We move flat building panels between stations on our finishing lines by hand and vacuum hoist. It takes two people and limits the line, so we want an overhead gantry palletizing robot for each line.

1. Load: panels up to 2,400 x 1,000 x 250 mm and 200 kg; the shortest are 1,400 x 1,000 mm. They lie across the line. Their top faces are flat and airtight.
2. Stations stand in one straight row, the outer centres 8.0 m apart. Speeds: 2 m/s along the row, 1 m/s up and down.
3. Rate: four panels a minute between stations 4 m apart, with 600 mm strokes.
4. Lift: 1,900 mm, down to top faces 300 mm above the floor. It must carry a 250 mm panel over stacks 1.7 m high.
5. Full-length panels arrive up to 25 mm too far to the front. Correct this before picking, and set panels down within 5 mm.
6. Space: 12.5 x 4.3 m of floor and 6.2 m of height. The conveyor, 2.8 m wide, runs through both ends. The machine may be anchored to the slab but not to the building.
7. Supplies: 400 V three-phase, 16 kW of installed motor power, and air at 6 bar.
8. If either mains or air fails, the load must neither fall nor come loose. Safety stops must not depend on control software.
9. The gripper must mount on an ISO 9409-1-160-6-M10 flange, which our other grippers share.
10. Our hall crane lifts 2.5 t.
11. Indoor use, with panel dust in the air.
12. We need 12 machines a year at a build cost below €90,000 each, with no tooling to pay off.

The designer's answer:

**What four panels a minute asks for**

A cycle may last 15 s. At 2 m/s² a 4 m run takes 4/2 + 2/2 = 3 s and a 600 mm stroke 0.6/1 + 1/2 = 1.1 s. Two runs and four strokes take 10.4 s, which leaves 4.6 s to align, grip and release.

I estimate the carriage at 475 kg, the mast at 320 kg and the head at 70 kg. With the load, 1,065 kg travels and 590 kg is lifted.

**Over the conveyor, on two arches**

A jointed arm on a floor track would have to turn in the 1.5 m left beside the conveyor. A single column at each end would stand in the conveyor's way. Two arches leave 3,260 mm clear between their base plates. The stations lie in one row, so two driven axes are enough; a cross axis would add cost for a 25 mm correction that a short cylinder can make.

Legs and knees are 250 x 250 x 6 mm tube and the arch heads 350 x 250 x 6 mm. A runaway carriage pushes lengthwise with about 18 kN at 2.97 m height, or 53 kN m. The feet therefore flare 460 mm along the line, with anchors 795 mm apart.

**A truss with a closed back**

A single 500 x 300 x 10 mm tube weighs 122 kg/m and has a second moment of 5.4 x 10⁸ mm⁴. Two chords, each of two 300 x 100 x 4 mm tubes, 500 mm apart, reach 8.0 x 10⁸ mm⁴ with 97 kg/m in the chords. With truss members and plates added, the weights are within about a tenth of each other, and the truss is the stiffer in bending. The travelling 10.4 kN bends it about 1.2 mm at mid-span, before shear.

The mast hangs 535 mm in front of the beam's centre, and head and load 45 mm more, so their 5.8 kN twists the beam with 3.2 kN m. An open truss is soft in twist. A 4 mm web, a 3 mm back plate and nine diaphragms close the rear into a box, which also houses the cables.

**Travel**

Two size 35 rails lie 500 mm apart in height, one on each chord. The weight of mast, head and load acts about 295 mm in front of them: 5.8 x 295/500 = 3.4 kN on each pair of blocks, far below their rating.

A belt with two 4 m strands of 1 MN stiffness would give 4 mm under 2.1 kN, and the load would have to settle after each run. I take a rack of 10 mm pitch and a 30-tooth pinion.

- Rated force: 14.3 N m x 7 x 0.95/0.0477 m = 2.0 kN. The cycle needs 2.1 kN for 4 s in 15, or 1.1 kN effective. The peak is 3.9 kN.
- Speed: 3,000/7 rpm x 0.3 m = 2.1 m/s.
- Runaway at 2 m/s: 2.1 kJ of motion and 3.9 kN x 0.15 m of drive make 2.7 kJ, against a 5 kJ damper at each end.

The motor stands on a 12 mm deck. Box ribs stiffen the deck, because a leaning pinion wears its rack.

**One straight mast**

A telescopic mast would save height but needs a second set of rails. A plain mast tops out at 5.54 m, or 5.60 m with its damper pressed, so it fits under 6.2 m. Its core is two 200 x 100 x 4 mm tubes, with room between them for a balancing cylinder on the mast's axis.

The power limit settles the lift. With 4.5 kW for travel and 4 kW for the blower, 7.5 kW remains. That motor gives 24 N m x 15 x 0.95/0.0477 m = 7.2 kN, which I rate at 7.1 kN, at 1 m/s. Weight and acceleration need 7.0 kN, which leaves hardly any margin. The 63 mm cylinder at 5 bar lifts 1.4 kN and brings the need down to 5.6 kN. Without air, the motor still carries the 5.8 kN of weight.

**Two ways to hold the mast**

The motor brake holds 32 N m x 15/0.0477 m = 10 kN. Four spring-closed rail clamps hold another 4 x 2.5 = 10 kN and close when air is lost. Each exceeds 5.8 kN without the balancer. Unless air is lost, the clamps close at standstill, or 0.3 s after the brake at the latest, so that the two together do not jerk the load off. If air fails during a descent they could still meet: 200 kg x (9.8 + (20 - 5.8)/0.59) = 6.8 kN, more than the 6.3 kN grip on a short panel. A small air tank must keep the clamps open until the mast has stopped. It is still missing: its size has to be worked out from the clamps' closing pressure, their leakage and the time from the pressure switch's trip to standstill.

The safety switches of both axes, the air pressure switch and the clamp valves are wired to the safety relay by a cable of their own, past the control and the bus. Over the bus, a loss of air would stop the mast only if the software did its part.

**A head for long and short panels**

Separate suction cups would need shut-off valves or resetting for each length. Four foam pads have 192 cells of 52 x 40 mm, each fed through a 1 mm hole that limits what a bare cell leaks. At 300 mbar they hold 192 x 1,737 mm² x 0.03 MPa = 10 kN. A centred 1,400 mm panel covers 120 cells, or 6.3 kN, against 200 kg x (9.8 + 2) = 2.4 kN.

If the mains fails, the bistable valve stays put, a non-return valve shuts and a 36 l reservoir bridges the gap until an ejector starts on shop air. If air fails, the blower runs on.

Four sprung rods let the head float 18 mm to meet uneven stacks. A twin air cylinder draws a paddle back 30 mm against the panel's front end, just before the foam touches. It closes with 1,130 N; a 200 kg panel with friction of 0.4 needs 785 N.

The head is aluminium, because its weight is lifted in every cycle. The rods are 42CrMo4 and the paddle is stainless steel.

**Sawn, cut, folded and welded**

At twelve a year and with no tooling, castings and special extrusions are out. The frame, carriage and mast core are S235 tube and laser-cut plate, so holes, windows and notches come almost free. The covers of mast and head are folded 2 mm aluminium.

Welding distorts, so the rail and rack seats are bars welded on first. They are milled, drilled and tapped after stress relief. Only small pieces, such as the hanger rods and sleeves, are turned.

Rails, racks, motors, reducers, blower, valves, dampers and drag chains are bought.

**Cables and hoses**

Everything enters at a plug on the left rear leg and rises inside the arch to a 101.6 mm conduit in the beam. The carriage's lines leave 1 m left of the middle for a 130 x 60 mm drag chain behind the beam, whose upper run glides on a tray. A second chain takes the vacuum hose, a bus cable and an air line into the mast. Plugs at the beam's left joint and at the chain's fixed end allow worn lengths to be changed.

**Erection and service**

The whole machine, over 3.5 t, is too heavy for the crane. The left arch goes up first, then the beam, an estimated 1.9 t with rails and racks, then the right arch. While the crane fetches that arch, a hired 2 t trestle carries the beam's free end. It straddles the conveyor under the last diaphragm, 4.4 m from the middle, and bears 1.9 x 4.8/9.2 = 1.0 t at 2,545 mm above the floor. Eight M20 bolts and two dowels join each end.

Carriage and mast are assembled on the floor, lowered from above with the deck over the beam, moved back and hung on the travel blocks by four saddles. The travel drive, blower and chains follow, then the mast covers, bracket and head. Each pinion's backlash is set in slotted holes and then dowelled.

**Check against the brief**

- Panels and payload: met, for airtight panels; the shortest, centred, is held with 6.3 kN against 2.4 kN.
- Row and speeds: met, 8.0 m, 2.1 m/s and 1.0 m/s.
- Rate: motion takes 10.4 of 15 s; aligning and gripping time to be tested.
- Lift: met, 1,900 mm. The grip face reaches down to 274 mm, and a 250 mm panel passes at 1,924 mm.
- Alignment: 30 mm of stroke against 25 mm; friction on real stacks to be tested.
- Setting down within 5 mm: to be tested.
- Space: met, 11.31 x 3.86 m and 5.60 m high at worst; 3,260 mm for the conveyor. Sixteen M20 anchors hold it to the slab alone.
- Supplies: met, 4.5 + 7.5 + 4 = 16 kW of motors, at 400 V and 6 bar.
- Failure: missed. The mast is held twice over, but without the clamps' air tank a loss of air during a descent can jerk a short panel off. The ejector's grip is estimated at 2.6 kN with half the cells bare, against 2.0 kN of weight; to be tested. That is too little, as vacuum lifters need twice the weight: the ejector must hold 4.0 kN/(96 x 1,737 mm²) = 240 mbar, and will use more air; whether the 8 mm line into the mast can pass it must be checked.
- Safety stops: the axes' switches, the air pressure switch and the clamp valves are wired past the control; the relay belongs in the separate cabinet, and the whole circuit is to be tested.
- Flange: met; a contact sensor projects 33 mm below its face, 120 mm from the centre, and wider grippers must clear it. The other grippers' drawings must be asked for; for any that reach the sensor, it has to be screwed up into the mast.
- Crane: met by estimate; weigh the first beam.
- Dust: rail wipers and a vacuum filter are fitted; their life is to be tested.
- Volume and tooling: met, no piece needs tooling of its own.
- Cost: not costed, so the €90,000 is not shown; quotes for the bought parts and the welded work must be added up before release. Stock tube, laser-cut plate, two driven axes and bought modules serve it.

Weak spots: the cells have no valves, so a porous panel or one that covers less than half of them is not safe to lift. The vacuum switches sit ahead of the 1 mm holes and cannot tell, so each type of panel, ballasted to twice its weight, must pass a low trial lift on the ejector alone before the robot may handle it. The ejector's margin is too thin. The travel pinion leans an estimated 1.5 mrad under the deck's weights, so its tooth contact needs checking.

Next, as the model below has none of this yet (all four hold up its release):

1. Choose and test the ejector with its air line.
2. Size the clamps' air tank.
3. Prove each type of panel on the ejector.
4. Add up the quotes against the €90,000.

design.py (build123d, millimetres) builds the pieces and their assembly, and ends with product, the parts list, where each made piece names the folder of its shop programs. Its other words: bodies: what moves as one, the first standing still; joins: how the copies of a body hold; joints: a tree, each at 0 in the pose drawn; stops: copies that meet at the end of a range; couples: gears, screws, belts and cables; springs: their two ends; cables: drawn only; order: each copy with the way it comes from, and how far; show: about six seconds of the product at work; stands: false if it is held, hung or bolted down; mounted: what a wall, door or bench holds; bends: pressed aside as the other moves; yearly: how many are made in a year; spec: the ratings, loads, sizes and flows of such a product; drives: what moves each axis; tools: tool points with their payload; unit: two parts of one bought reducer or screw; tolerances: datums, sizes and fits that matter, by piece. Part 1 of 5:

FILE: design.py
"""Overhead gantry palletizing robot: a trussed beam on two arches, a carriage, a covered mast and a vacuum head."""

from math import acos, asin, atan2, cos, degrees, hypot, pi, radians, sin, sqrt, tan

from build123d import *


X, Y, Z = Vector(1, 0, 0), Vector(0, 1, 0), Vector(0, 0, 1)
BOTH = (1, -1)
CLEAR = {4: 4.5, 5: 5.5, 6: 6.6, 8: 9, 10: 11, 12: 13.5, 16: 17.5, 20: 22}  # clearance holes
PITCH = {4: 0.7, 5: 0.8, 6: 1, 8: 1.25, 10: 1.5, 12: 1.75, 16: 2, 20: 2.5}


def grid(us, vs):
    return [(u, v) for u in us for v in vs]


def corners(u, v):
    return grid((u, -u), (v, -v))


def around(point, pattern):
    return [(point[0] + u, point[1] + v) for u, v in pattern]


def row(first, pitch, count):
    return [first + k * pitch for k in range(count)]


# ---- axes
MAST_X = -1185  # where the carriage stands
TRAVEL = 4000  # each way from the middle
LIFT_UP, LIFT_DOWN = 820, 1080
FLOAT, PADDLE_STROKE = 18, 30
TRAVEL_TRIP, LIFT_TRIP, LIFT_GAP, LIFT_OVERRUN = 8, 5, 10, 70  # past the range: to the switches, to the lift's dampers, to the balancer's ends
DAMPER_D, DAMPER_REACH, DAMPER_BUTTON, DAMPER_FLANGE, DAMPER_SCREWS = 64, 225, (60, 15), (90, 90, 6, 16), corners(35, 35)  # its reach counts from the flange's seat
TRAVEL_DAMPER, LIFT_DAMPER = (150, 225), (50, 0)  # stroke, and the body's length behind the flange
SKIM, SHOULDER = 1, 4  # the depth of a reducer's milled seat, and the height of a rail's or rack's reference edge

# ---- arches
ARCH_X, LEG_Y = 4975, 1775
LEG, LEG_WALL, LEG_R = 250, 6, 12  # SHS 250 x 250 x 6
HEAD_H, HEAD_HALF, HEAD_Z = 350, 1205, 2840  # RHS 350 x 250 x 6
KNEE_ANGLE = 45
KNEE_RUN = LEG_Y - HEAD_HALF
KNEE_Z, KNEE_L = HEAD_Z - KNEE_RUN, KNEE_RUN / cos(radians(KNEE_ANGLE))
SOLE_T, BASE_T = 12, 25
SOLE_NOTCH = (30, 20)
FOOT_Z = SOLE_T + BASE_T
BASE_L, BASE_W, BASE_R, BASE_OUT = 900, 290, 25, 230
ANCHORS, JACKS = grid((-170, 625), (88, -88)), [(-180, 0), (630, 0)]
ANCHOR_SLOT, ANCHOR_TOP = (50, 24), 90  # the studs' ends in the concrete are left off
CHEEK_T, FLARE_H, FLARE_OUT = 6, 800, 460
FLARE_TOE, FLARE_TOP = LEG / 2 + FLARE_OUT - 3, FLARE_H - 5
FLARE_L = hypot(FLARE_TOE - LEG / 2, FLARE_TOP)
FLARE_TABS, FLARE_TAB, FLARE_TAB_PLAY = (90, 465, 855), 40, 0.4
CHEEK_PORTS, CHEEK_PORT_D, CHEEK_PIN_D, CHEEK_PIN_OFF = [(-95, 450), (255, 450)], 20, 7, 60
HATCH, HATCH_Z, HATCH_OPENING, HATCH_SCREWS = (176, 114, 15, 3), 1150, (130, 84, 12), corners(77, 42)
KNEE_COVER, KNEE_COVER_AT, KNEE_OPENING, KNEE_SCREWS = (214, 220, 6, 2), -233, (140, 140, 20), corners(92, 95)
HEAD_COVER, HEAD_COVER_Y, HEAD_OPENING, HEAD_SCREWS = (230, 310, 6, 2), 665, (170, 220, 20), corners(100, 140)
LIFTING_HOLES, LIFTING_D = [(1035, 145), (-1035, 145)], 25

# ---- beam
BEAM_Y, BEAM_Z, BEAM = 535, 2845, 600
CHORD_W, CHORD_H, CHORD_WALL, CHORD_R = 300, 100, 4, 8  # two RHS 300 x 100 x 4 side by side
CHORD_Z, GAP = (BEAM - CHORD_H) / 2, BEAM - 2 * CHORD_H
BEAM_BACK, BEAM_TOP, BEAM_UNDER = BEAM_Y + BEAM / 2, BEAM_Z + BEAM / 2, BEAM_Z - BEAM / 2
BAY, TRUSS_W, TRUSS_D, TRUSS_WALL, TRUSS_R = 1210, 40, 100, 3, 5
JOINT_X, CHORD_END, CHORD_SLOPE = 1.5 * BAY, 5032, 40
SPLICE, SPLICE_X, SPLICE_Z = (120, 70, 4, 8), 25, 12
CLOSER, CAP, CAP_SHIFT, CAP_SCREWS = (596, 128, 4, 6), (600, 156, 4, 2), 11, grid((-195, 65), (38, -38))
DRAIN_COVER, DRAIN_X, DRAIN_D, DRAIN_SCREW = (210, 560, 6, 2), 4875, 40, 85
WELD_STUD, WELD_STUD_XS = (8, 14), (-120, -45, -20, 180)
PLATE_T, PAD_T, PAD, END_PLATE_W = 20, 25, (580, 310, 15), 580
PAD_X = ARCH_X - LEG / 2 - PAD_T
END_X = PAD_X - PLATE_T
END_BOLTS = [(-245, -120), (0, 120), (-95, -120), (-95, 120), *grid((110, 245), (120, -120))]
END_DOWELS, END_DOWEL = [(-170, -120), (178, 120)], (16, 40)
VENT_D, WEB_HOLE, WEB_HOLE_D = 6, (4480, 160), 24
FIELD_BOX_Z = 137
WEB_T, BACK_T, BACK_Y, BACK_END, DIAPHRAGM_T = 4, 3, 821, 4450, 8
WEB_Y = BEAM_Y + TRUSS_D / 2
DUCT_Y = (BACK_Y + WEB_Y + WEB_T) / 2  # the cable way through the beam
CONDUIT_D, CONDUIT_WALL, CONDUIT_BUSH_L = 101.6, 2, 45
DUCT_D = CONDUIT_D - 2 * CONDUIT_WALL
DIAPHRAGM_X, DIAPHRAGM_HOLE = [-4400, *row(-3 * BAY, BAY, 7), 4400], 102
EXIT_X, EXIT_SLOT, EXIT_GAP = -1000, (340, 160), 200
SOCKET_PLATE, SOCKET_PLATE_SCREWS = (390, 210, 10, 4), grid((-180, 0, 180), (92, -92))
SOCKET_FLANGE, SOCKET_SCREWS, SOCKET_BODY, SOCKET_BACK, SOCKET_HOOD_H = (150, 130, 8, 4), corners(65, 55), (110, 100, 12, 34), (96, 10), 140
SOCKET_OPENING = (160, 140, 10)
CONDUIT_END = DIAPHRAGM_X[-1] + DIAPHRAGM_T / 2
CONDUITS = (-CONDUIT_END, EXIT_X - EXIT_GAP), (EXIT_X + EXIT_GAP, CONDUIT_END)
EARTH_AT, LUG = (178, -120), (18, 20, 2)  # a lug's reach, height and thickness
BOX_PORTS, BOX_PLUG = grid((12, -12), row(30, -20, 4)), (15, 38)  # M12 x 1
DIAGONAL_RUN, END_DIAGONAL_RUN = BAY / 2 - TRUSS_W / 2, END_X - 3.5 * BAY - 5
BUFFER_Y, BUFFER_Z, BUFFER_POST, BUFFER, BUFFER_HOLE = 325, 2965, (80, 110), (125, 50), (24, 10)
LIGHT_X, LIGHT_Y, LIGHT_D, LIGHT_BOSS_T, LIGHT_BASE_H, LENS_H, LIGHT_CAP_H = 4945, 290, 70, 20, 64, 41, 52
LIGHT_STUD = (16, 18)
LENSES = {"Clear lens": "#6e6e6e plastic", "Blue lens": "#1838c8 plastic", "Green lens": "#38b830 plastic", "Yellow lens": "#d8c838 plastic", "Red lens": "#d03838 plastic"}
SENSOR_X, SENSOR_Y, SENSOR_PAD = (-4690, 585, 4200), 620, (110, 40, 4, 10)
STRIP_T, STRIP_W, SWITCH_STRIP_L, CAM_STRIP_L, CAM_STRIP_Y = 10, 40, 500, 240, 265
SWITCH_X, SWITCH_Y, SWITCH_BRACKET, SWITCH_BRACKET_SCREWS = 4000, 420, (440, 92, 4), (-180, 0, 180)
SWITCH_SLOT = 8  # sets the switches' 5 mm gap to the cam
SWITCHES, SWITCH, SWITCH_SCREWS = (60, 100, 140), (26, 66, 30), (24, 72)
SWITCH_HOLES = [(0, s * (SWITCH_SCREWS[1] - SWITCH_SCREWS[0]) / 2) for s in BOTH]
SWITCH_BOX, SWITCH_BOX_X, SWITCH_BOX_PORTS, SCREEN_SCREW = (66, 66, 28), 192, (-16, 16), (-205, -47)
SWITCH_TOP = BEAM_TOP - CHORD_H - STRIP_T

# ---- guides and racks. Profile rails to ISO 12090-1: width, height, block width, height over all, length, block holes
RAIL_35, RAIL_30 = (34, 29, 70, 48, 138, (36, 25)), (28, 26, 60, 45, 97, (20, 20))
RAIL_PITCH, RAIL_BORE, RAIL_SINK = 80, 14, 12  # the caps over the rails' screws are left off
RAIL_Y, X_RAIL_L, MIDDLE_RAIL_L, SEAT_T, SEAT_W, SEAT_L, SEATS = 273, 3200, 3040, 10, 60, 2400, 4  # each seat is four bars end to end
RAIL_ZS = [BEAM_Z + v * CHORD_Z + CHORD_H / 2 + SEAT_T for v in (-1, 1)]
RAIL_END = MIDDLE_RAIL_L / 2 + X_RAIL_L
RAIL_STOP = (END_X - RAIL_END, 34, 29)
TOOTH, TEETH, RACK, RACK_HOLE_Y, RACK_PITCH = 10, 30, 29, 11, 125  # straight teeth of 10 mm pitch
MODULE = TOOTH / pi
PINION_R, RACK_LINE, BACKLASH = MODULE * TEETH / 2, RACK - MODULE, 0.15
RACK_L, SHORT_RACK_L, RACK_START, RACK_BACK_Y, RACK_SEAT_W = 2000, 500, -4650, 590, 40
RACK_SEAT_L = (4 * RACK_L + SHORT_RACK_L) / SEATS

# ---- travel chain and its trough, behind the beam
X_CHAIN, X_CHAIN_Y, X_CHAIN_R, X_CHAIN_RUN, X_CHAIN_STUB, TOW_X = (130, 60), 940, 225, 4820, 270, -560
TROUGH_T, TROUGH_Z, TROUGH_FLARE, TROUGH_SLOT = 2, 2563, (6, 15), 8
TROUGH_X, TROUGH = -800, (4800, 135, 52, row(200, 880, 6))  # length, inside width, height, screws
TRAY_X, TRAY, TRAY_GAP = -4400, (4100, 166, 25, row(200, 925, 5)), 5  # the upper run glides on it, and spans 2.3 m at most
TROUGH_SCREW_Y, TROUGH_ARM = 1045, (60, 225, 68, 6)
X_CHAIN_Z, X_BEND_X = TROUGH_Z + TROUGH_T + X_CHAIN[1] / 2, TOW_X + (X_CHAIN_RUN + MAST_X) / 2
TRAY_Z = TROUGH_Z + 2 * X_CHAIN_R - TRAY_GAP
CHAIN_END_L, CHAIN_SCREWS, CHAIN_WALL, CHAIN_LID, CHAIN_LINK = 45, (12, 33), 8, 5, 90
GRIP_T, GRIP_AT, SQUEEZE = 14, 36, 1.03  # the strain relief in each end bracket; rubber is 3% larger than its seat
RISE_X = -1060  # where the cables rise through the deck
X_LANES = {"air": (16, -29, -10), "bus": (10, -32, 10), "lift power": (18, -10, -10), "lift encoder": (9, -5, 10), "travel power": (14, 8, -10), "travel encoder": (9, 10, 10),
           "blower": (12, 24, -10), "earth": (7, 36, 6), "safety": (9, -19, 10)}  # diameter, place across the chain, place toward the inside of its bend

# ---- carriage; x is measured from the mast's axis
CAR_Y, CAR_T, CAR_STOCK, CAR_RAW_HALF = 205, 20, 22, 178  # the front is milled down to CAR_Y outside the raw middle strip
CAR_BACK = CAR_Y + CAR_T
CAR_RAW = CAR_BACK - CAR_STOCK
WING, WAIST, CAR_FOOT, CAR_TOP = 620, 270, 2520, 3500
CAR_SIDE = [(WING, CAR_FOOT), (WING, RAIL_ZS[0]), (WAIST, RAIL_ZS[0]), (WAIST, 2758), (358, 2758), (WING, 3015), (WING, RAIL_ZS[1]), (WAIST, RAIL_ZS[1])]
CAR_EAR = [(WAIST, 3400), (380, 3460), (380, 3565), (265, 3565), (200, CAR_TOP)]
CAR_WINDOW, CAR_WINDOW_Z = (240, 200, 30), 2695
BLOCK_X, SADDLE_L, SADDLE_LEG, SADDLE_T, SADDLE_WINDOW = 465, 310, 140, 15, (170, 44, 9)
SADDLE_WALL, SADDLE_PADS = 18, (42, 58)  # the angle's wall, and where its two milled faces start
SADDLE_BOLT_X, SADDLE_DOWEL_X, SADDLE_BOLT_DROP, SADDLE_DOWEL = 125, 55, 55, (8, 30)
SADDLE_EYES = grid((110, -110), (43,))  # threads for lifting eyes, shut by screws
LIP, HOLDER, HOLDER_X = (1090, 105, 4, 12), (150, 120, 4, 20), 390  # a holder carries a travel damper
HOLDER_RIB, HOLDER_WINDOW, HOLDER_WINDOW_Y = (2 * HOLDER_X, HOLDER[0], 0, 10), (480, 90, 20), 290
CAM, CAM_Z = (2 * (SWITCH_X + SWITCHES[-1] - TRAVEL - TRAVEL_TRIP), 160, 4, 12), 2982
OVERTRAVEL_X = 100
BARREL_SENSOR = (71, 51)  # an M12 x 1 sensor's length, and its lock nut's place
DECK_Z, DECK_T = 3208, 12
DECK_TOP = DECK_Z + DECK_T
DECK = [(WAIST, CAR_BACK), (WAIST, 330), (-40, 540), (-110, 720), (-460, 1040), (RISE_X - 45, 1040), (RISE_X - 45, 860), (-980, 780), (-980, 600), (-860, 400), (-760, 350), (-WAIST - 25, 350), (-WAIST, CAR_BACK + 60), (-WAIST, CAR_BACK)]
RIB_W, RIB_H, RIB_WALL, RIB_R, RIB_BACK, RIB_END = 140, 70, 6, 12, 700, -960  # RHS 140 x 70 x 6 and SHS 70 x 70 x 6 make the deck stiff in twist
SHELF, SHELF_Z, SHELF_GUSSET = (90, 248, 4, 15), 2935, (175, 130, 10)
PLATE_RIB, PLATE_RIB_NOTCH = (90, 400, 0, 12), (28, 20, 4)  # the rail clamps' air tube passes the notch
LIFT_DAMPER_AT, BUFFER_BLOCK_H, BUFFER_BLOCK_Z = (97, 100), 60, 3150
DECK_EARTH = (-930, X_CHAIN_Y + X_LANES["earth"][1] + LUG[0])
TOW_ARM = (70, 190, 4, 8)
AIR_UNIT, AIR_UNIT_AT, AIR_UNIT_SCREWS = (170, 240, 85), (-555, 2930), [(65, 10), (65, 95)]
RISER_AT, RISER, REGULATOR_D = (-582, 140), (21, 390), 110
SMALL_BOX, GREASE_PUMP_AT, SMALL_BOX_SCREWS = (80, 95, 45), (332, 3512), [(-28, 35), (28, -35)]
LIMIT_X, LIMIT_ZS, LIMIT_FACE, LIMIT_GAP = -167, (2790, 2850), CAR_BACK - BARREL_SENSOR[1], 2
SAFETY_BOX_AT, SAFETY_PORTS = (-330, 2915), [(12, -30), (-12, -30), (12, -10), (-12, -10), (-12, 10), (-12, 30)]  # lift switches, overtravel switches, pressure switch, clamp valves
LEAD_CLIP_X, LEAD_CLIP_H = -275, 50
BLOWER_AT, BLOWER_FEET, MOUNT, BLOWER_PORT = (-700, 860), corners(100, 130), (40, 25), (160, 70, 55)
FILTER, FILTER_BOSS, RELIEF = (130, 140), (45, 80), (55, 95, 33.2, 18)  # the relief valve has a G 1 thread
SPIGOT, CUFF_L = (40, 35), 60
BOX, BOX_AT, BOX_WALL = (250, 170, 150), (-725, 535), 3
BOX_FEET, LID_SCREWS, MODULE_SCREWS, MODULE_Y = corners(95, 60), corners(116, 76), (-70, 70), 30
BOX_GLANDS, GLAND_Z = (-45, -15, 15, 45), 40
LUBRICATOR_AT = (-545, 590)

# ---- drives; z is measured from the reducer's flange face, toward the motor
FLANGE, FLANGE_SCREWS, FLANGE_SLOT, PILOT_D, PINION_HOLE = (140, 200, 10, 20), corners(55, 85), 6, 110, 124
FLANGE_SEAT, FLANGE_DOWELS, FLANGE_DOWEL = (160, 220, 32), [(0, 85), (0, -85)], (12, 30)  # the dowels are reamed in once the backlash is set
MESH_BLOCK, MESH_GAP, MESH_SCREW_L = (20, 40, 0, 24), 14, 50  # its screw jacks the lift drive toward the rack
REDUCER_SCREWS, REDUCER_SINK = corners(50, 50), (18, 11)
PINION_Z, PINION_L, PINION_RECESS = -81, 67, (54, 6)
SPLINE_TEETH, SPLINE_SHAFT, SPLINE_HUB = 18, (17.8, 19.8), (18, 20)  # DIN 5480 W 40 x 2 x 18, root and tip radii; at the peak's 670 N m its flanks bear 25 MPa
MOTOR_SHAFT_D, MOTOR_KEY = 32, (45, 10, 8)
MOTOR_SQUARE, MOTOR_PILOT, MOTOR_CIRCLE, MOTOR_SHAFT_L, MOTOR_FLANGE_T = 150, 130, 165, 58, 14  # IEC 60072 F165
MOTOR_SCREWS = corners(MOTOR_CIRCLE / sqrt(8), MOTOR_CIRCLE / sqrt(8))
TRAVEL_MOTOR_L, LIFT_MOTOR_L, INLINE_L, ANGLE_Z, ANGLE_L = 330, 420, 140, 90, 125
TRAVEL_RATIO, LIFT_RATIO = 7, 15
PLUG_THREAD, PLUG_GRIP, PLUG_L = 23, 10, 60  # round connectors M23 x 1
TRAVEL_PINION = (-405, RACK_BACK_Y - RACK_LINE - PINION_R)
LIFT_RACK_BACK, LIFT_RACK_TOP, LIFT_RACK_L = 177, 4620, 2250
LIFT_PINION = (LIFT_RACK_BACK - RACK_LINE - PINION_R, 3370)
FELT_TEETH, FELT_ANGLE, FELT_AXLE, FELT_COLLAR = 18, 132, 12, (20, 13)  # a felt pinion greases the lift's mesh
FELT_REACH = MODULE * (TEETH + FELT_TEETH) / 2
FELT_AT = (LIFT_PINION[0] + FELT_REACH * cos(radians(FELT_ANGLE)), LIFT_PINION[1] + FELT_REACH * sin(radians(FELT_ANGLE)))

# ---- mast
MAST_HALF, NOSE_HALF, NOSE_Y, COVER_BACK, COVER_T, COVER_R = 265, 133, -255, 172, 2, 3
BEVEL = MAST_HALF - NOSE_HALF
BEVEL_L = BEVEL * sqrt(2)
MAST_FOOT, FOOT_T, MAST_TOP, TOP_T, SLOPE_Y = 1578, 18, 4716, 8, -72
COVER_ZS, COVER_GAP = (MAST_FOOT, 2620, 3670, MAST_TOP), 1
COVER_SCREW_ZS = ((1600, 1932, 2264, 2595), (2645, 2978, 3312, 3645), (3695, 4003, 4310, 4618))
COVER_SCREW_Y, NOSE_SCREW_X, BEVEL_SCREWS, JOINT_SCREW_Z = 15, 85, (32, 155), 20
COVER_EYES, COVER_EYE_D = (2100, 4672), 20
NAME_PLATE, NAME_PLATE_Z = (190, 110, 4, 2), 2760
STRAP_T, STRAP_H, STRAP_LEG = 4, 70, 175
COLUMN_W, COLUMN_D, COLUMN_WALL, COLUMN_R, COLUMN_Y = 100, 200, 4, 8, 48  # RHS 200 x 100 x 4
COLUMN_X = MAST_HALF - COVER_T - COLUMN_W / 2
COLUMN_IN, COLUMN_FRONT, COLUMN_BACK = COLUMN_X - COLUMN_W / 2, COLUMN_Y - COLUMN_D / 2, COLUMN_Y + COLUMN_D / 2
COLUMN_L = MAST_TOP - TOP_T - MAST_FOOT
MAST_WEB_W, MAST_WEB_T, MAST_WINDOW, MAST_WINDOW_ZS = 400, 4, (300, 330, 40), row(1830, 430, 7)
Z_SEAT_T, Z_SEAT_L, Z_SEAT_W, Z_WIDE_SEAT, Z_WIDE_SEAT_L = 12, 560, 40, (145, 245), 2300  # the seats are bars end to end
Z_RAIL_X, Z_RAIL_FOOT, Z_RAIL_L, Z_BLOCK_ZS = 220, 1770, 2800, (2730, 3330)
CLAMP_ZS, CLAMP = (2848, 2982), (28, 26, 74, 45, 130, (20, 20))
Z_RAIL_Y = COLUMN_BACK + Z_SEAT_T
LIFT_STRIKER, LIFT_STRIKER_Y, STRIKER_GUSSET = (103, 100, 0, 20), 90, (160, 12)
LIFT_STRIKES = ((BUFFER_BLOCK_Z - DAMPER_REACH - LIFT_UP - LIFT_GAP, -1), (BUFFER_BLOCK_Z + BUFFER_BLOCK_H + DAMPER_REACH + LIFT_DOWN + LIFT_GAP, 1))
FLAG = (LIMIT_FACE - LIMIT_GAP - COLUMN_BACK, 70, 0, 25)  # it shows its switch a face of 25 x 70
FLAG_ZS = (LIMIT_ZS[0] - LIFT_UP - LIFT_TRIP - FLAG[1] / 2, LIMIT_ZS[1] + LIFT_DOWN + LIFT_TRIP + FLAG[1] / 2)
TOP_SCREWS, BARREL_HOLE, CHAIN_NOTCH = [(-225, 135), (225, 135)], 104, (110, 160)
SLOPE_SCREW_XS, SLOPE_DROP, VENT, VENT_X, TOP_LIPS, TOP_LIP = (-215, -45, 45, 215), 32, (80, 8), 145, (75, 195), 42
BARREL_D, BARREL_TOP, BALANCER_BORE, BALANCER_ROD, BALANCER_HEAD = 68, 5115, 63, 20, 60
BALANCER_SCREWS, BALANCER_THREAD, BALANCER_BOSS = corners(28.25, 28.25), (16, 1.5, 32), (45, 26)  # ISO 15552, bore 63
COUPLER, COUPLER_GRIP, BREATHER = (45, 103), 22, (19, 3, 16.7, 10)  # the breather has a G 3/8 thread
PORT_Y, PORT_Z, PORT_D, PORT_BORE, PORT_THREAD, PORT_PITCH, PORT_DEPTH = 55, 1772, 48, 39, 41.9, 2.309, 24  # G 1 1/4, made tight with thread sealant
MANIFOLD, MANIFOLD_WALL, VALVE_X, VALVE_SCREWS, VALVE_H, VALVE_BORE = 80, 4, -105, corners(36, 24), 140, 40
VALVE_PAD, VALVE_PAD_X, VALVE_RING, VALVE_GROOVE = (250, 64, 4, 12), -30, (44, 3), (4, 2.4)  # the ring is squeezed 20%
VALVE_Z, VACUUM_SWITCH, VACUUM_SWITCH_XS = PORT_Z + MANIFOLD / 2 + VALVE_PAD[3], (24, 34), (20, 70)
PORT_L = COLUMN_W + 4
CHECK_VALVE, CHECK_BRANCH = (70, 110), (55, 60, 25)  # a branch's reach, its spigot's foot and diameter
TANK_D, TANK_L, TANK_Y, TANK_Z, TANK_PORT_X = 160, 2000, -150, 2450, 28
TANK_FEET, TANK_FOOT, TANK_SCREW_X, EJECTOR = (2905, 4195), (220, 40, 4), 98, (44, 150, 26.4, 14)  # the ejector has a G 3/4 thread
Z_CHAIN, Z_CHAIN_X, Z_CHAIN_Y, Z_CHAIN_R, Z_CHAIN_ENDS, Z_BEND_Z = (95, 64), -102.5, 100, 180, (3490, 3390), 4010
Z_LANES = {"vacuum": (50, VALVE_X, 0), "bus": (8, -71, -10), "air": (8, -71, 10)}  # diameter, x, place toward the inside of the bend
Z_CHAIN_BACK, Z_TROUGH_TOP, Z_TROUGH_FIN, Z_TROUGH_SCREWS = Z_CHAIN_Y + 2 * Z_CHAIN_R, 4460, 80, grid((-58,), (25, 280))
CHAIN_TAB, CHAIN_POST = (110, 60, 4, 6), (110, 405, 4, 8)
TOOL_CIRCLE, TOOL_DOWEL, TOOL_RECESS = 160, (10, 30), (100, 8)  # tool flange ISO 9409-1-160-6-M10, with its 100 H8 recess
CENTRING_RING = (TOOL_RECESS[0] - 0.1, 80, 2 * TOOL_RECESS[1] - 0.3)
TOOL_SCREWS = [(TOOL_CIRCLE / 2 * cos(radians(a)), TOOL_CIRCLE / 2 * sin(radians(a))) for a in row(30, 60, 6)]
TOOL_FRONT, TOOL_BACK, TOOL_T, TOE_SCREWS = -300, 160, 20, [(120, -278), (-120, -278)]
LEAD_HOLE, LEAD_HOLE_D, CONTACT_AT = (128, -5), 32, (-120, -10)
ISLAND, ISLAND_AT, ISLAND_SCREWS = (60, 80, 50), (118, 105), [(0, 32), (0, -32)]

# ---- bracket and hangers
BAR_W, BAR_H, BAR_X, TIE_HALF = 50, 75, 200, 320
BAR_WALL, TIE_WALL, BAR_CAP_T = 6, 3, 3
BAR_TOP = MAST_FOOT - FOOT_T
BAR_UNDER = BAR_TOP - BAR_H
HEAD_Y, HANGER_X, HANGER_Y = -45, 285, 440  # bracket and head lie under the middle of the mast's section
HANGER_YS, BAR_HALF = (HEAD_Y - HANGER_Y, HEAD_Y + HANGER_Y), HANGER_Y - BAR_W / 2
HANGERS = grid((-HANGER_X, HANGER_X), HANGER_YS)
SLEEVE_D, SLEEVE_L, SLEEVE_COLLAR, SLEEVE_NECK, SLEEVE_POCKET, SLEEVE_BORE = 42, 133, (49, 6), (32, 26), (35, 62), 25
ROD_D, ROD_PLAY, BUSH_L, BUSH_FLANGE = 20, 0.5, 70, (30, 2)  # the play lets four rods run in two weldments
ROD_THREAD, ROD_TAIL, ROD_RELIEF, ROD_COLLAR_D, ROD_FLATS, ROD_FILLET = 16, 26, (13, 4), 48, 41, 3
ROD_TOP_THREAD, ROD_TOP_HOLE, ROD_CONE, CUSHION, STOP_WASHER_T = 10, 30, (2, 15), (32, 6), 4  # the cone finds its bush from 2 mm aside
SPRING = (32, 3.2, 7, 100)  # outside, wire, coils, free length

# ---- vacuum head
HEAD_W, HEAD_L, RIM_W, RIM_H, RIM_WALL, RIM_TOP = 970, 2310, 25, 50, 3, 1414
VACUUM_W, VACUUM_H, VACUUM_WALL, FOAM_T = 200, 40, 5, 20
VACUUM_X, VACUUM_L = HEAD_W / 2 - RIM_W - VACUUM_W / 2, HEAD_L - 2 * RIM_W
GRIP_Z = RIM_TOP - VACUUM_H - FOAM_T
CELL, CELL_ROWS, CELL_PITCH, CELLS, ORIFICE_D = (52, 40), (-60, 0, 60), 68, 16, 1  # cells of one pad; with half of them bare, the blower or the ejector still holds the load
CELL_XS = row(-CELL_PITCH * (CELLS - 1) / 2, CELL_PITCH, CELLS)
SOCKET_X, SOCKET_TOP, ELBOW_H, TAIL, TAIL_BORE, UNION_D = 412, 1450, 44, (42, 45), 36, 56
SOCKET_L = SOCKET_TOP - RIM_TOP + VACUUM_WALL
MEMBER_W, MEMBER_H, MEMBER_HALF, MEMBER_HOLE = 60, 40, 450, 33  # a cross member reaches over the inner wall of each vacuum bar and ends just short of the outer one
ROD_COLLAR_H = BAR_UNDER - FLOAT - RIM_TOP - MEMBER_H
SPRING_L = FLOAT + SLEEVE_POCKET[1]
ROD_L = ROD_COLLAR_H + FLOAT + SLEEVE_L + BUSH_FLANGE[1] + CUSHION[1]
HOOD_T, HOOD_R, HOOD_H, HOOD_ANGLE, HOOD_RIM, HOOD_NOTCH = 2, 3, 48, 30, 27, 140
HOOD_RUN = HOOD_H / tan(radians(HOOD_ANGLE))
MEMBER_BEVEL = 90 - HOOD_ANGLE  # a cross member's ends slope with the hood
MEMBER_CUT = MEMBER_HALF - MEMBER_H / 2 * tan(radians(MEMBER_BEVEL))
HOOD_PORT_D, HOOD_HANGER_D, HOOD_SEAM = 68, 54, 230  # the seam behind the mast
HOOD_SCREW_YS, HOOD_SCREW_XS, HOOD_SCREW_IN = row(-1110, 370, 7), (-360, -120, 120, 360), 11
RIVET_NUT = (7, 11)
HOSE_D, HOSE_BORE, HOSE_REACH = 60, 50, -425
PUSHER, PUSHER_Y, PUSHER_SCREWS, PUSHER_PLATE_T, PUSHER_SHELF = (120, 130, 52), -1155, grid((0,), (0, 40)), 14, (100, 12)
PUSHER_BORE, PUSHER_ROD, PUSHER_ROD_X = 40, 20, 34
PADDLE_T, PADDLE_W, PADDLE_ZS, PADDLE_FLARE, PADDLE_SCREWS = 8, 300, (1334, 1362), 32, [(-PUSHER_ROD_X, 0), (PUSHER_ROD_X, 0)]
LOAD = (1000, 2400, 250)
PADDLE_Y = HEAD_Y - LOAD[1] / 2  # closed, it has pushed the load's end to its place


# ======================================================================= features
def at(x=0, y=0, z=0, up=Z, along=None):
    """A place: the piece's z points along up, its x along along."""
    up = Vector(up).normalized()
    return Plane((x, y, z), x_dir=along or (Y if abs(up.X) > 0.9 else X - up * up.X), z_dir=up).location


def lay(origin, u, v, side, t):
    """The place of a flat piece whose x and y run along u and v, and whose thickness t lies on that side of origin."""
    up = u.cross(v)
    return at(*(Vector(origin) + (side * t if up.dot(side) < 0 else Vector())), up=up, along=u)


def spots(place, points, z=0, flip=False):
    """Places for screws or pins at points of a piece's own xy plane."""
    return [place * at(u, v, z, up=-Z if flip else Z) for u, v in points]


def holes(points, d, depth, plane=Plane.XY):
    """Holes that start on the plane and go along its normal."""
    with Locations(plane), Locations(*points):
        Cylinder(d / 2, depth, align=(Align.CENTER, Align.CENTER, Align.MIN), mode=Mode.SUBTRACT)


def boss(d, z0, z1, point=(0, 0), plane=Plane.XY, mode=Mode.ADD):
    with Locations(plane), Locations((*point, (z0 + z1) / 2)):
        Cylinder(d / 2, abs(z1 - z0), mode=mode)


def rounded(w, h, r, point=(0, 0), plane=Plane.XY):
    with BuildSketch(plane) as sketch:
        with Locations(point):
            RectangleRounded(w, h, r) if r else Rectangle(w, h)
    return sketch.sketch


def outline(points, r=0, plane=Plane.XY):
    if sum(a[0] * b[1] - a[1] * b[0] for a, b in zip(points, points[1:] + points[:1])) < 0:
        points = points[::-1]
    with BuildSketch(plane) as sketch:
        Polygon(*points, align=None)
        if r:
            fillet(sketch.vertices(), r)
    return sketch.sketch


def slab(w, h, r, z0, z1, point=(0, 0), plane=Plane.XY, mode=Mode.ADD):
    extrude(rounded(w, h, r, point, plane.offset(z0)), amount=z1 - z0, mode=mode)


def turned(profile, mode=Mode.ADD):
    """Revolves points (radius, z) about z."""
    revolve(outline(profile, plane=Plane.XZ), Axis.Z, mode=mode)


def tube(w, h, wall, r, x0, x1, start=0, end=0):
    """A length of rectangular tube or bar along x; start and end lean its saw cuts about y."""
    with BuildPart() as part:
        with BuildSketch(Plane.YZ.offset(x0 - h * bool(start))):
            RectangleRounded(w, h, r) if r else Rectangle(w, h)
            if wall:
                RectangleRounded(w - 2 * wall, h - 2 * wall, r - wall, mode=Mode.SUBTRACT) if r > wall else Rectangle(w - 2 * wall, h - 2 * wall, mode=Mode.SUBTRACT)
        extrude(amount=x1 - x0 + h * (bool(start) + bool(end)))
        for x, lean, keep in ((x0, start, Keep.TOP), (x1, end, Keep.BOTTOM)):
            if lean:
                split(bisect_by=Plane((x, 0, 0), z_dir=(1, 0, -tan(radians(lean)))), keep=keep)
    return part.part


def panel(plane, points, t):
    extrude(outline(points, plane=plane), amount=t)


def fold(plane, y, x0, x1, angle, t, r):
    """A sheet-metal bend at y, from x0 to x1; a positive angle folds up. Gives the plane of the flange beyond it."""
    edge = plane.location * Pos(0, y, 0)
    hinge = t + r if angle > 0 else -r
    section = outline([(x0, 0), (x1, 0), (x1, t), (x0, t)], plane=Plane(edge * Plane.XZ.location))
    revolve(section, Axis((edge * Pos(0, 0, hinge)).position, plane.x_dir * (1 if angle > 0 else -1)), abs(angle))
    return Plane(edge * Pos(0, 0, hinge) * Rot(X=angle) * Pos(0, 0, -hinge))


def plate(size, *patterns, point=(0, 0)):
    """A flat piece: size is (length, width, corner radius, thickness), each pattern (points, hole diameter)."""
    with BuildPart() as part:
        slab(*size[:3], 0, size[3], point)
        for points, d in patterns:
            holes(points, d, size[3])
    return part.part


def tapped(points, d, z0, z1, pitch=None, male=False):
    return [{"male": male, "d": d, "pitch": pitch or PITCH[d], "from": [u, v, z0], "to": [u, v, z1]} for u, v in points]


# ======================================================================= arches
def make_sole_plate():
    with BuildPart() as part:
        add(plate((BASE_L, BASE_W, BASE_R, SOLE_T), (ANCHORS, CLEAR[20]), point=(BASE_OUT, 0)))
        for s in BOTH:  # notches for a crowbar
            slab(SOLE_NOTCH[0], 2 * SOLE_NOTCH[1], 4, 0, SOLE_T, (BASE_OUT, s * BASE_W / 2), mode=Mode.SUBTRACT)
    return part.part


def make_base_plate():
    with BuildPart() as part:
        with BuildSketch():
            with Locations((BASE_OUT, 0)):
                RectangleRounded(BASE_L, BASE_W, BASE_R)
            with Locations(*ANCHORS):
                SlotOverall(*ANCHOR_SLOT, mode=Mode.SUBTRACT)
        extrude(amount=BASE_T)
        holes(JACKS, 12, BASE_T)
    return part.part


def make_leg():
    with BuildPart() as part:
        add(tube(LEG, LEG, LEG_WALL, LEG_R, 0, KNEE_Z - FOOT_Z, end=KNEE_ANGLE / 2))
        wall = Plane((HATCH_Z - FOOT_Z, 0, LEG / 2 - LEG_WALL))
        slab(*HATCH_OPENING, 0, LEG_WALL, plane=wall, mode=Mode.SUBTRACT)
        holes(HATCH_SCREWS, 5, LEG_WALL, wall)
    return part.part


def make_knee():
    with BuildPart() as part:
        add(tube(LEG, LEG, LEG_WALL, LEG_R, -KNEE_L / 2, KNEE_L / 2, -KNEE_ANGLE / 2, KNEE_ANGLE))
        wall = Plane((KNEE_COVER_AT, 0, -LEG / 2))
        slab(*KNEE_OPENING, 0, LEG_WALL, plane=wall, mode=Mode.SUBTRACT)
        holes(KNEE_SCREWS, 6, LEG_WALL, wall)
    return part.part


def make_arch_head():
    with BuildPart() as part:
        add(tube(HEAD_H, LEG, LEG_WALL, LEG_R, -HEAD_HALF, HEAD_HALF))
        wall = Plane((HEAD_COVER_Y, 0, -LEG / 2))
        slab(*HEAD_OPENING, 0, LEG, plane=wall, mode=Mode.SUBTRACT)
        holes(HEAD_SCREWS, 6, LEG, wall)
        holes(LIFTING_HOLES, LIFTING_D, LEG, Plane.XY.offset(-LEG / 2))
    return part.part


def make_outer_cheek():
    edge = Plane((FLARE_TOE, 0, 0), x_dir=(LEG / 2 - FLARE_TOE, FLARE_TOP, 0), z_dir=Z)
    with BuildPart() as part:
        extrude(outline([(-LEG / 2, 0), (LEG / 2 + FLARE_OUT + 4, 0), (LEG / 2 + 4, FLARE_H), (-LEG / 2, FLARE_H)]), amount=CHEEK_T)
        for u in FLARE_TABS:
            slab(FLARE_TAB + FLARE_TAB_PLAY, 2 * CHEEK_T, 0, 0, CHEEK_T, (u, -CHEEK_T), edge, Mode.SUBTRACT)
    return part.part


def make_inner_cheek():
    with BuildPart() as part:
        add(make_outer_cheek())
        holes(CHEEK_PORTS, CHEEK_PORT_D, CHEEK_T)
        holes([p for u, v in CHEEK_PORTS for p in ((u + CHEEK_PIN_OFF, v), (u, v + CHEEK_PIN_OFF))], CHEEK_PIN_D, CHEEK_T)
    return part.part


def make_foot_slope():
    with BuildPart() as part:
        slab(FLARE_L, LEG, 0, 0, CHEEK_T, (FLARE_L / 2, 0))
        for u in FLARE_TABS:  # tabs that lie in the cheeks' notches for welding
            slab(FLARE_TAB, LEG + 2 * CHEEK_T, 0, 0, CHEEK_T, (u, 0))
    return part.part


def make_leg_hatch():
    return plate(HATCH, (HATCH_SCREWS, CLEAR[5]))


def make_knee_cover():
    return plate(KNEE_COVER, (KNEE_SCREWS, CLEAR[6]))


def make_head_cover():
    return plate(HEAD_COVER, (HEAD_SCREWS, CLEAR[6]))


def make_head_pad():
    return plate((*PAD, PAD_T), (END_BOLTS, 20), (END_DOWELS, END_DOWEL[0]), ([(DUCT_Y - BEAM_Y, 0)], DIAPHRAGM_HOLE), (around((DUCT_Y - BEAM_Y, 0), SOCKET_SCREWS), 6))


# ======================================================================= beam
def make_chord_middle():
    with BuildPart() as part:
        add(tube(CHORD_W, CHORD_H, CHORD_WALL, CHORD_R, -JOINT_X, JOINT_X))
        holes(corners(JOINT_X - SPLICE_X, SPLICE_Z), CLEAR[5], CHORD_W, Plane.XZ.offset(-CHORD_W / 2))
    return part.part


def make_chord_end():
    with BuildPart() as part:
        add(tube(CHORD_W, CHORD_H, CHORD_WALL, CHORD_R, 0, CHORD_END - JOINT_X, end=-CHORD_SLOPE))
        holes(grid((SPLICE_X,), (SPLICE_Z, -SPLICE_Z)), CLEAR[5], CHORD_W, Plane.XZ.offset(-CHORD_W / 2))
    return part.part


def make_lower_chord_end():
    wall = Plane((DRAIN_X - JOINT_X, 0, CHORD_H / 2 - CHORD_WALL))
    with BuildPart() as part:
        add(make_chord_end())
        holes([(0, 0)], DRAIN_D, CHORD_WALL, wall)
        holes([(DRAIN_SCREW, 0), (-DRAIN_SCREW, 0)], 6, CHORD_WALL, wall)
    return part.part


def make_drain_cover():
    return plate(DRAIN_COVER, (corners(DRAIN_SCREW, CHORD_W / 2), CLEAR[6]))


def make_chord_splice():
    return plate(SPLICE, (corners(SPLICE_X, SPLICE_Z), 5))


def make_chord_closer():
    return plate(CLOSER, (CAP_SCREWS, 6))


def make_end_cap():
    return plate(CAP, (CAP_SCREWS, CLEAR[6]), point=(0, CAP_SHIFT))


def make_end_plate():
    with BuildPart() as part:
        add(plate((END_PLATE_W, GAP, 0, PLATE_T), (END_BOLTS, CLEAR[20]), (END_DOWELS, END_DOWEL[0]), ([EARTH_AT], 8)))
        slab(*SOCKET_OPENING, 0, PLATE_T, (DUCT_Y - BEAM_Y, 0), mode=Mode.SUBTRACT)
    return part.part


def make_post():
    with BuildPart() as part:
        add(tube(TRUSS_D, TRUSS_W, TRUSS_WALL, TRUSS_R, -GAP / 2, GAP / 2))
        holes([(30 - GAP / 2, 0)], VENT_D, TRUSS_WALL, Plane.XY.offset(-TRUSS_W / 2))
    return part.part


def diagonal_lie(run):
    """A diagonal's slope, how far its middle line starts from its toe, and that line's length. Both its ends lie flat on the chords."""
    slope = atan2(GAP, run) + asin(TRUSS_W / hypot(GAP, run))
    return degrees(slope), TRUSS_W / 2 / sin(slope), GAP / sin(slope)


def make_diagonal(run=DIAGONAL_RUN):
    slope, _, length = diagonal_lie(run)
    with BuildPart() as part:
        add(tube(TRUSS_D, TRUSS_W, TRUSS_WALL, TRUSS_R, 0, length, slope - 90, slope - 90))
        holes([(length / 2, 0)], VENT_D, TRUSS_WALL, Plane.XY.offset(-TRUSS_W / 2))
    return part.part


def make_end_diagonal():
    return make_diagonal(END_DIAGONAL_RUN)


def make_web_middle():
    return plate((2 * BAY, GAP, 0, WEB_T))


def make_web_end():
    return plate((END_X - BAY, GAP, 0, WEB_T), ([WEB_HOLE], WEB_HOLE_D), point=((END_X + BAY) / 2, 0))


def make_back_middle():
    with BuildPart() as part:
        with BuildSketch():
            Rectangle(2 * JOINT_X, GAP)
            with Locations((EXIT_X, 0)):
                SlotOverall(*EXIT_SLOT, mode=Mode.SUBTRACT)
        extrude(amount=BACK_T)
        holes(around((EXIT_X, 0), SOCKET_PLATE_SCREWS), 5, BACK_T)
    return part.part


def make_socket_plate():
    return plate(SOCKET_PLATE, (SOCKET_PLATE_SCREWS, CLEAR[5]), (SOCKET_SCREWS, 6), ([(0, 0)], DIAPHRAGM_HOLE))


def make_back_end():
    return plate((BACK_END - JOINT_X, GAP, 0, BACK_T))


def make_diaphragm():
    return plate((BACK_Y - WEB_Y - WEB_T, GAP, 0, DIAPHRAGM_T), ([(0, 0)], DIAPHRAGM_HOLE), (around((0, FIELD_BOX_Z), SMALL_BOX_SCREWS), 6))


def conduit(x0, x1):
    """The cables are drawn through it, past the diaphragms of the closed box."""
    with BuildPart() as part:
        boss(CONDUIT_D, x0, x1, plane=Plane.YZ)
        boss(DUCT_D, x0, x1, plane=Plane.YZ, mode=Mode.SUBTRACT)
    return part.part


def make_left_conduit():
    return conduit(*CONDUITS[0])


def make_right_conduit():
    return conduit(*CONDUITS[1])


def seat(w, t, length, points, d=8, shoulder=None):
    """Flat bar with tapped holes, its underside at z = 0; shoulder gives the two sides of a reference edge. The drill's run-out in the tube below is left off"""
    with BuildPart() as part:
        slab(length, w, 0, 0, t, (length / 2, 0))
        if shoulder:
            slab(length, abs(shoulder[1] - shoulder[0]), 0, t, t + SHOULDER, (length / 2, sum(shoulder) / 2))
        holes(points, d, t)
    return part.part


def screw_row(length, pitch, y=0, start=0):
    return grid(row(start + pitch / 2, pitch, round(length / pitch)), (y,))


RAIL_SHOULDER, RACK_SHOULDER = (RAIL_35[0] / 2, SEAT_W / 2), (RACK_HOLE_Y, RACK_SEAT_W / 2)


def make_rail_seat():  # all the beam's seats are milled in one clamping, after welding and stress relief
    return seat(SEAT_W, SEAT_T, SEAT_L, screw_row(SEAT_L, RAIL_PITCH), shoulder=RAIL_SHOULDER)


def make_rack_seat():
    return seat(RACK_SEAT_W, SEAT_T, RACK_SEAT_L, screw_row(RACK_SEAT_L, RACK_PITCH), shoulder=RACK_SHOULDER)


def make_switch_strip():
    return seat(STRIP_W, STRIP_T, SWITCH_STRIP_L, [(SWITCH_STRIP_L / 2 + u, 0) for u in SWITCH_BRACKET_SCREWS], 6)


def make_cam_strip():
    return plate((CAM_STRIP_L, STRIP_W, 0, STRIP_T))


def make_switch_bracket():
    """Hangs from its top edge, y = 0, and shows its upper side to the front."""
    length, height, t = SWITCH_BRACKET
    with BuildPart() as part:
        panel(Plane.XY, [(-length / 2, -2 * t), (-length / 2, 30 - height), (20 - length / 2, -height), (length / 2, -height), (length / 2, -2 * t)], t)
        holes(grid((*SWITCHES, SWITCH_BOX_X), [-v for v in SWITCH_SCREWS]), 4, t)
        holes([SCREEN_SCREW], 8, t)
        top = fold(Plane.XY, -2 * t, -length / 2, length / 2, -90, t, t)
        panel(top, [(-length / 2, 0), (length / 2, 0), (length / 2, STRIP_W), (-length / 2, STRIP_W)], t)
        with BuildSketch(top):
            with Locations(*grid(SWITCH_BRACKET_SCREWS, (STRIP_W / 2,))):
                SlotCenterToCenter(SWITCH_SLOT, CLEAR[6], rotation=90)
        extrude(amount=t, mode=Mode.SUBTRACT)
    return part.part


def make_rail_stop():
    """Its origin lies under its screw; it bears on the beam's end plate."""
    length, w, h = RAIL_STOP
    with BuildPart() as part:
        slab(length, w, 0, 0, h, ((length - RAIL_PITCH) / 2, 0))
        holes([(0, 0)], CLEAR[8], h)
        holes([(0, 0)], RAIL_BORE, RAIL_SINK, Plane.XY.offset(h - RAIL_SINK))
    return part.part


def make_buffer_post():
    with BuildPart() as part:
        boss(BUFFER_POST[0], 0, BUFFER_POST[1])
        holes([(0, 0)], 12, 35, Plane.XY.offset(BUFFER_POST[1] - 35))
    return part.part


def make_light_boss():
    with BuildPart() as part:
        boss(LIGHT_D, 0, LIGHT_BOSS_T)
        holes([(0, 0)], LIGHT_STUD[0], LIGHT_BOSS_T)
    return part.part


def make_sensor_pad():
    return plate(SENSOR_PAD, ([(0, 0)], 8))


def make_trough_arm():
    w, reach, rise, t = TROUGH_ARM
    with BuildPart() as part:
        panel(Plane.XY, [(-w / 2, 2 * t), (w / 2, 2 * t), (w / 2, reach), (-w / 2, reach)], t)
        holes([(0, TROUGH_SCREW_Y - BEAM_BACK)], 6, t)
        leg = fold(Plane(Rot(Z=180)), -2 * t, -w / 2, w / 2, 90, t, t)
        panel(leg, [(-w / 2, 0), (w / 2, 0), (w / 2, rise), (-w / 2, rise)], t)
    return part.part


# ======================================================================= carriage
SADDLE_SPOTS = grid((BLOCK_X, -BLOCK_X), [z - SADDLE_BOLT_DROP for z in RAIL_ZS])
SADDLE_BOLTS = [(x + s * SADDLE_BOLT_X, z) for x, z in SADDLE_SPOTS for s in BOTH]
SADDLE_DOWELS = [(x + s * SADDLE_DOWEL_X, z) for x, z in SADDLE_SPOTS for s in BOTH]
Z_BLOCK_SCREWS = [p for zs, size in ((Z_BLOCK_ZS, RAIL_30), (CLAMP_ZS, CLAMP)) for spot in grid((Z_RAIL_X, -Z_RAIL_X), zs) for p in around(spot, corners(*size[5][::-1]))]

def make_carriage_plate(milled=True):
    """Its x and y are the machine's x and z. The lands for blocks, clamps and saddles and the reducer's seat are milled after welding and stress relief."""
    t = CAR_STOCK
    with BuildPart() as part:
        extrude(outline(CAR_SIDE + CAR_EAR + [(-WAIST, CAR_TOP)] + [(-u, v) for u, v in CAR_SIDE[::-1]], 10), amount=t)
        slab(*CAR_WINDOW, 0, t, (0, CAR_WINDOW_Z), mode=Mode.SUBTRACT)
        holes([LIFT_PINION], PINION_HOLE, t)
        holes(around(LIFT_PINION, FLANGE_SCREWS), 10, t)
        holes(around(LIFT_PINION, FLANGE_DOWELS), FLANGE_DOWEL[0], t)
        holes([FELT_AT], 8, t)
        holes(Z_BLOCK_SCREWS, CLEAR[8], t)
        holes(SADDLE_BOLTS, 16, t)
        holes(SADDLE_DOWELS, SADDLE_DOWEL[0], t)
        holes(grid((LIMIT_X,), LIMIT_ZS), 12, t)
        holes(around(AIR_UNIT_AT, AIR_UNIT_SCREWS) + around(GREASE_PUMP_AT, SMALL_BOX_SCREWS) + around(SAFETY_BOX_AT, SMALL_BOX_SCREWS) + grid((LEAD_CLIP_X,), LIMIT_ZS), 6, t)
        if milled:
            for s in BOTH:
                slab(WING, 2 * (CAR_TOP - CAR_FOOT), 0, CAR_T, t, (s * (CAR_RAW_HALF + WING / 2), CAR_TOP - WING), mode=Mode.SUBTRACT)
            slab(*FLANGE_SEAT, 0, SKIM, LIFT_PINION, mode=Mode.SUBTRACT)
    return part.part


def make_block_saddle():
    """An angle 140 x 140 x 18 with its heel on the x axis, milled square inside: the leg along y lies on the block, the leg along z on the plate."""
    leg, t, wall, rise, (a, b) = SADDLE_LEG, SADDLE_T, SADDLE_WALL, SADDLE_T + RAIL_35[3], SADDLE_PADS
    with BuildPart() as part:
        extrude(outline([(0, 0), (leg, 0), (leg, t), (a, t), (a, wall), (wall, wall), (wall, b), (t, b), (t, leg), (0, leg)], plane=Plane.YZ), amount=SADDLE_L / 2, both=True)
        holes(around((0, RAIL_Y - CAR_Y + t), corners(*RAIL_35[5])), CLEAR[8], t)
        face = Plane.XZ.offset(-t)
        slab(*SADDLE_WINDOW, t - wall, t, (0, rise - SADDLE_WINDOW[1] / 2), face, Mode.SUBTRACT)
        holes(grid((SADDLE_BOLT_X, -SADDLE_BOLT_X), (rise + SADDLE_BOLT_DROP,)), CLEAR[16], t, face)
        holes(grid((SADDLE_DOWEL_X, -SADDLE_DOWEL_X), (rise + SADDLE_BOLT_DROP,)), SADDLE_DOWEL[0], t, face)
        holes(SADDLE_EYES, 12, wall, Plane.XZ.offset(-wall))
    return part.part


def make_carriage_lip():
    return plate(LIP)


def make_striker():  # it holds a travel damper
    spot = (BUFFER_Y - CAR_BACK - HOLDER[0] / 2, 0)
    return plate(HOLDER, ([spot], DAMPER_D + 2), (around(spot, DAMPER_SCREWS), 10))


def make_striker_rib():  # two run from striker to striker behind the plate
    with BuildPart() as part:
        add(plate(HOLDER_RIB, point=(0, HOLDER_RIB[1] / 2)))
        slab(*HOLDER_WINDOW, 0, HOLDER_RIB[3], (0, HOLDER_WINDOW_Y - CAR_BACK), mode=Mode.SUBTRACT)
    return part.part


def make_buffer_block():  # carries a lift damper above and below
    w, reach = DAMPER_FLANGE[0], CAR_RAW - LIFT_DAMPER_AT[1]
    return plate((reach + w / 2, w, 0, BUFFER_BLOCK_H), (DAMPER_SCREWS, 10), point=((reach - w / 2) / 2, 0))


def make_mesh_block():
    with BuildPart() as part:
        add(plate(MESH_BLOCK))
        holes([(0, MESH_BLOCK[3] / 2)], 8, MESH_BLOCK[0], Plane.YZ.offset(-MESH_BLOCK[0] / 2))
    return part.part


def make_switch_cam():
    return plate(CAM, (grid((OVERTRAVEL_X, -OVERTRAVEL_X), (CAM_STRIP_Y - CAR_BACK,)), 12), point=(0, CAM[1] / 2))


def make_deck(milled=True):  # the reducer's seat is milled after welding
    with BuildPart() as part:
        extrude(outline(DECK, 4), amount=DECK_T)
        holes([TRAVEL_PINION], PINION_HOLE, DECK_T)
        slab(130, 190, 30, 0, DECK_T, BLOWER_AT, mode=Mode.SUBTRACT)
        slab(X_CHAIN[1] - 2 * CHAIN_LID, X_CHAIN[0] - 2 * CHAIN_WALL, 0, 0, DECK_T, (RISE_X, X_CHAIN_Y), mode=Mode.SUBTRACT)
        holes(around(TRAVEL_PINION, [(v, u) for u, v in FLANGE_SCREWS]), 10, DECK_T)
        holes(around(BLOWER_AT, BLOWER_FEET) + [LUBRICATOR_AT, DECK_EARTH], 8, DECK_T)
        holes(around(TRAVEL_PINION, [(v, u) for u, v in FLANGE_DOWELS]), FLANGE_DOWEL[0], DECK_T)
        holes(around(BOX_AT, BOX_FEET), 6, DECK_T)
        if milled:
            slab(FLANGE_SEAT[1], FLANGE_SEAT[0], FLANGE_SEAT[2], DECK_T - SKIM, DECK_T, TRAVEL_PINION, mode=Mode.SUBTRACT)
    return part.part


def make_deck_rib():
    with BuildPart() as part:
        add(tube(RIB_W, RIB_H, RIB_WALL, RIB_R, 0, RIB_BACK - CAR_BACK))
    return part.part


def make_rib_cap():
    return plate((RIB_W - 4, RIB_H - 4, RIB_R - 2, RIB_WALL))


def make_blower_rib():
    with BuildPart() as part:
        add(tube(RIB_H, RIB_H, RIB_WALL, RIB_R, 0, -WAIST - RIB_END))
    return part.part


def make_balancer_shelf():
    return plate(SHELF, (BALANCER_SCREWS, CLEAR[8]), ([(0, 0)], BALANCER_BOSS[0] + 1), point=(0, CAR_RAW - SHELF[1] / 2))


def make_plate_rib():  # it keeps the plate from bending under the deck
    with BuildPart() as part:
        add(plate(PLATE_RIB, point=(PLATE_RIB[0] / 2, PLATE_RIB[1] / 2)))
        slab(*PLATE_RIB_NOTCH, 0, PLATE_RIB[3], (0, CLAMP_ZS[1] - SHELF_Z - SHELF[3]), mode=Mode.SUBTRACT)
    return part.part


def make_shelf_gusset():
    reach, height, t = SHELF_GUSSET
    with BuildPart() as part:
        extrude(outline([(0, 0), (reach, 0), (reach, 15), (15, height), (0, height)]), amount=t)
    return part.part


def make_tow_arm():
    drop = DECK_Z - X_CHAIN_Z - 2 * X_CHAIN_R
    return plate(TOW_ARM, (grid(CHAIN_SCREWS, (-drop,)), CLEAR[6]), point=(sum(CHAIN_SCREWS) / 2, -TOW_ARM[1] / 2))


def make_chain_post():
    return plate(CHAIN_POST, (grid((0,), CHAIN_SCREWS), CLEAR[6]), (Z_TROUGH_SCREWS, 6), point=(-22, DECK_TOP + RIB_H - Z_CHAIN_ENDS[1] + CHAIN_POST[1] / 2))
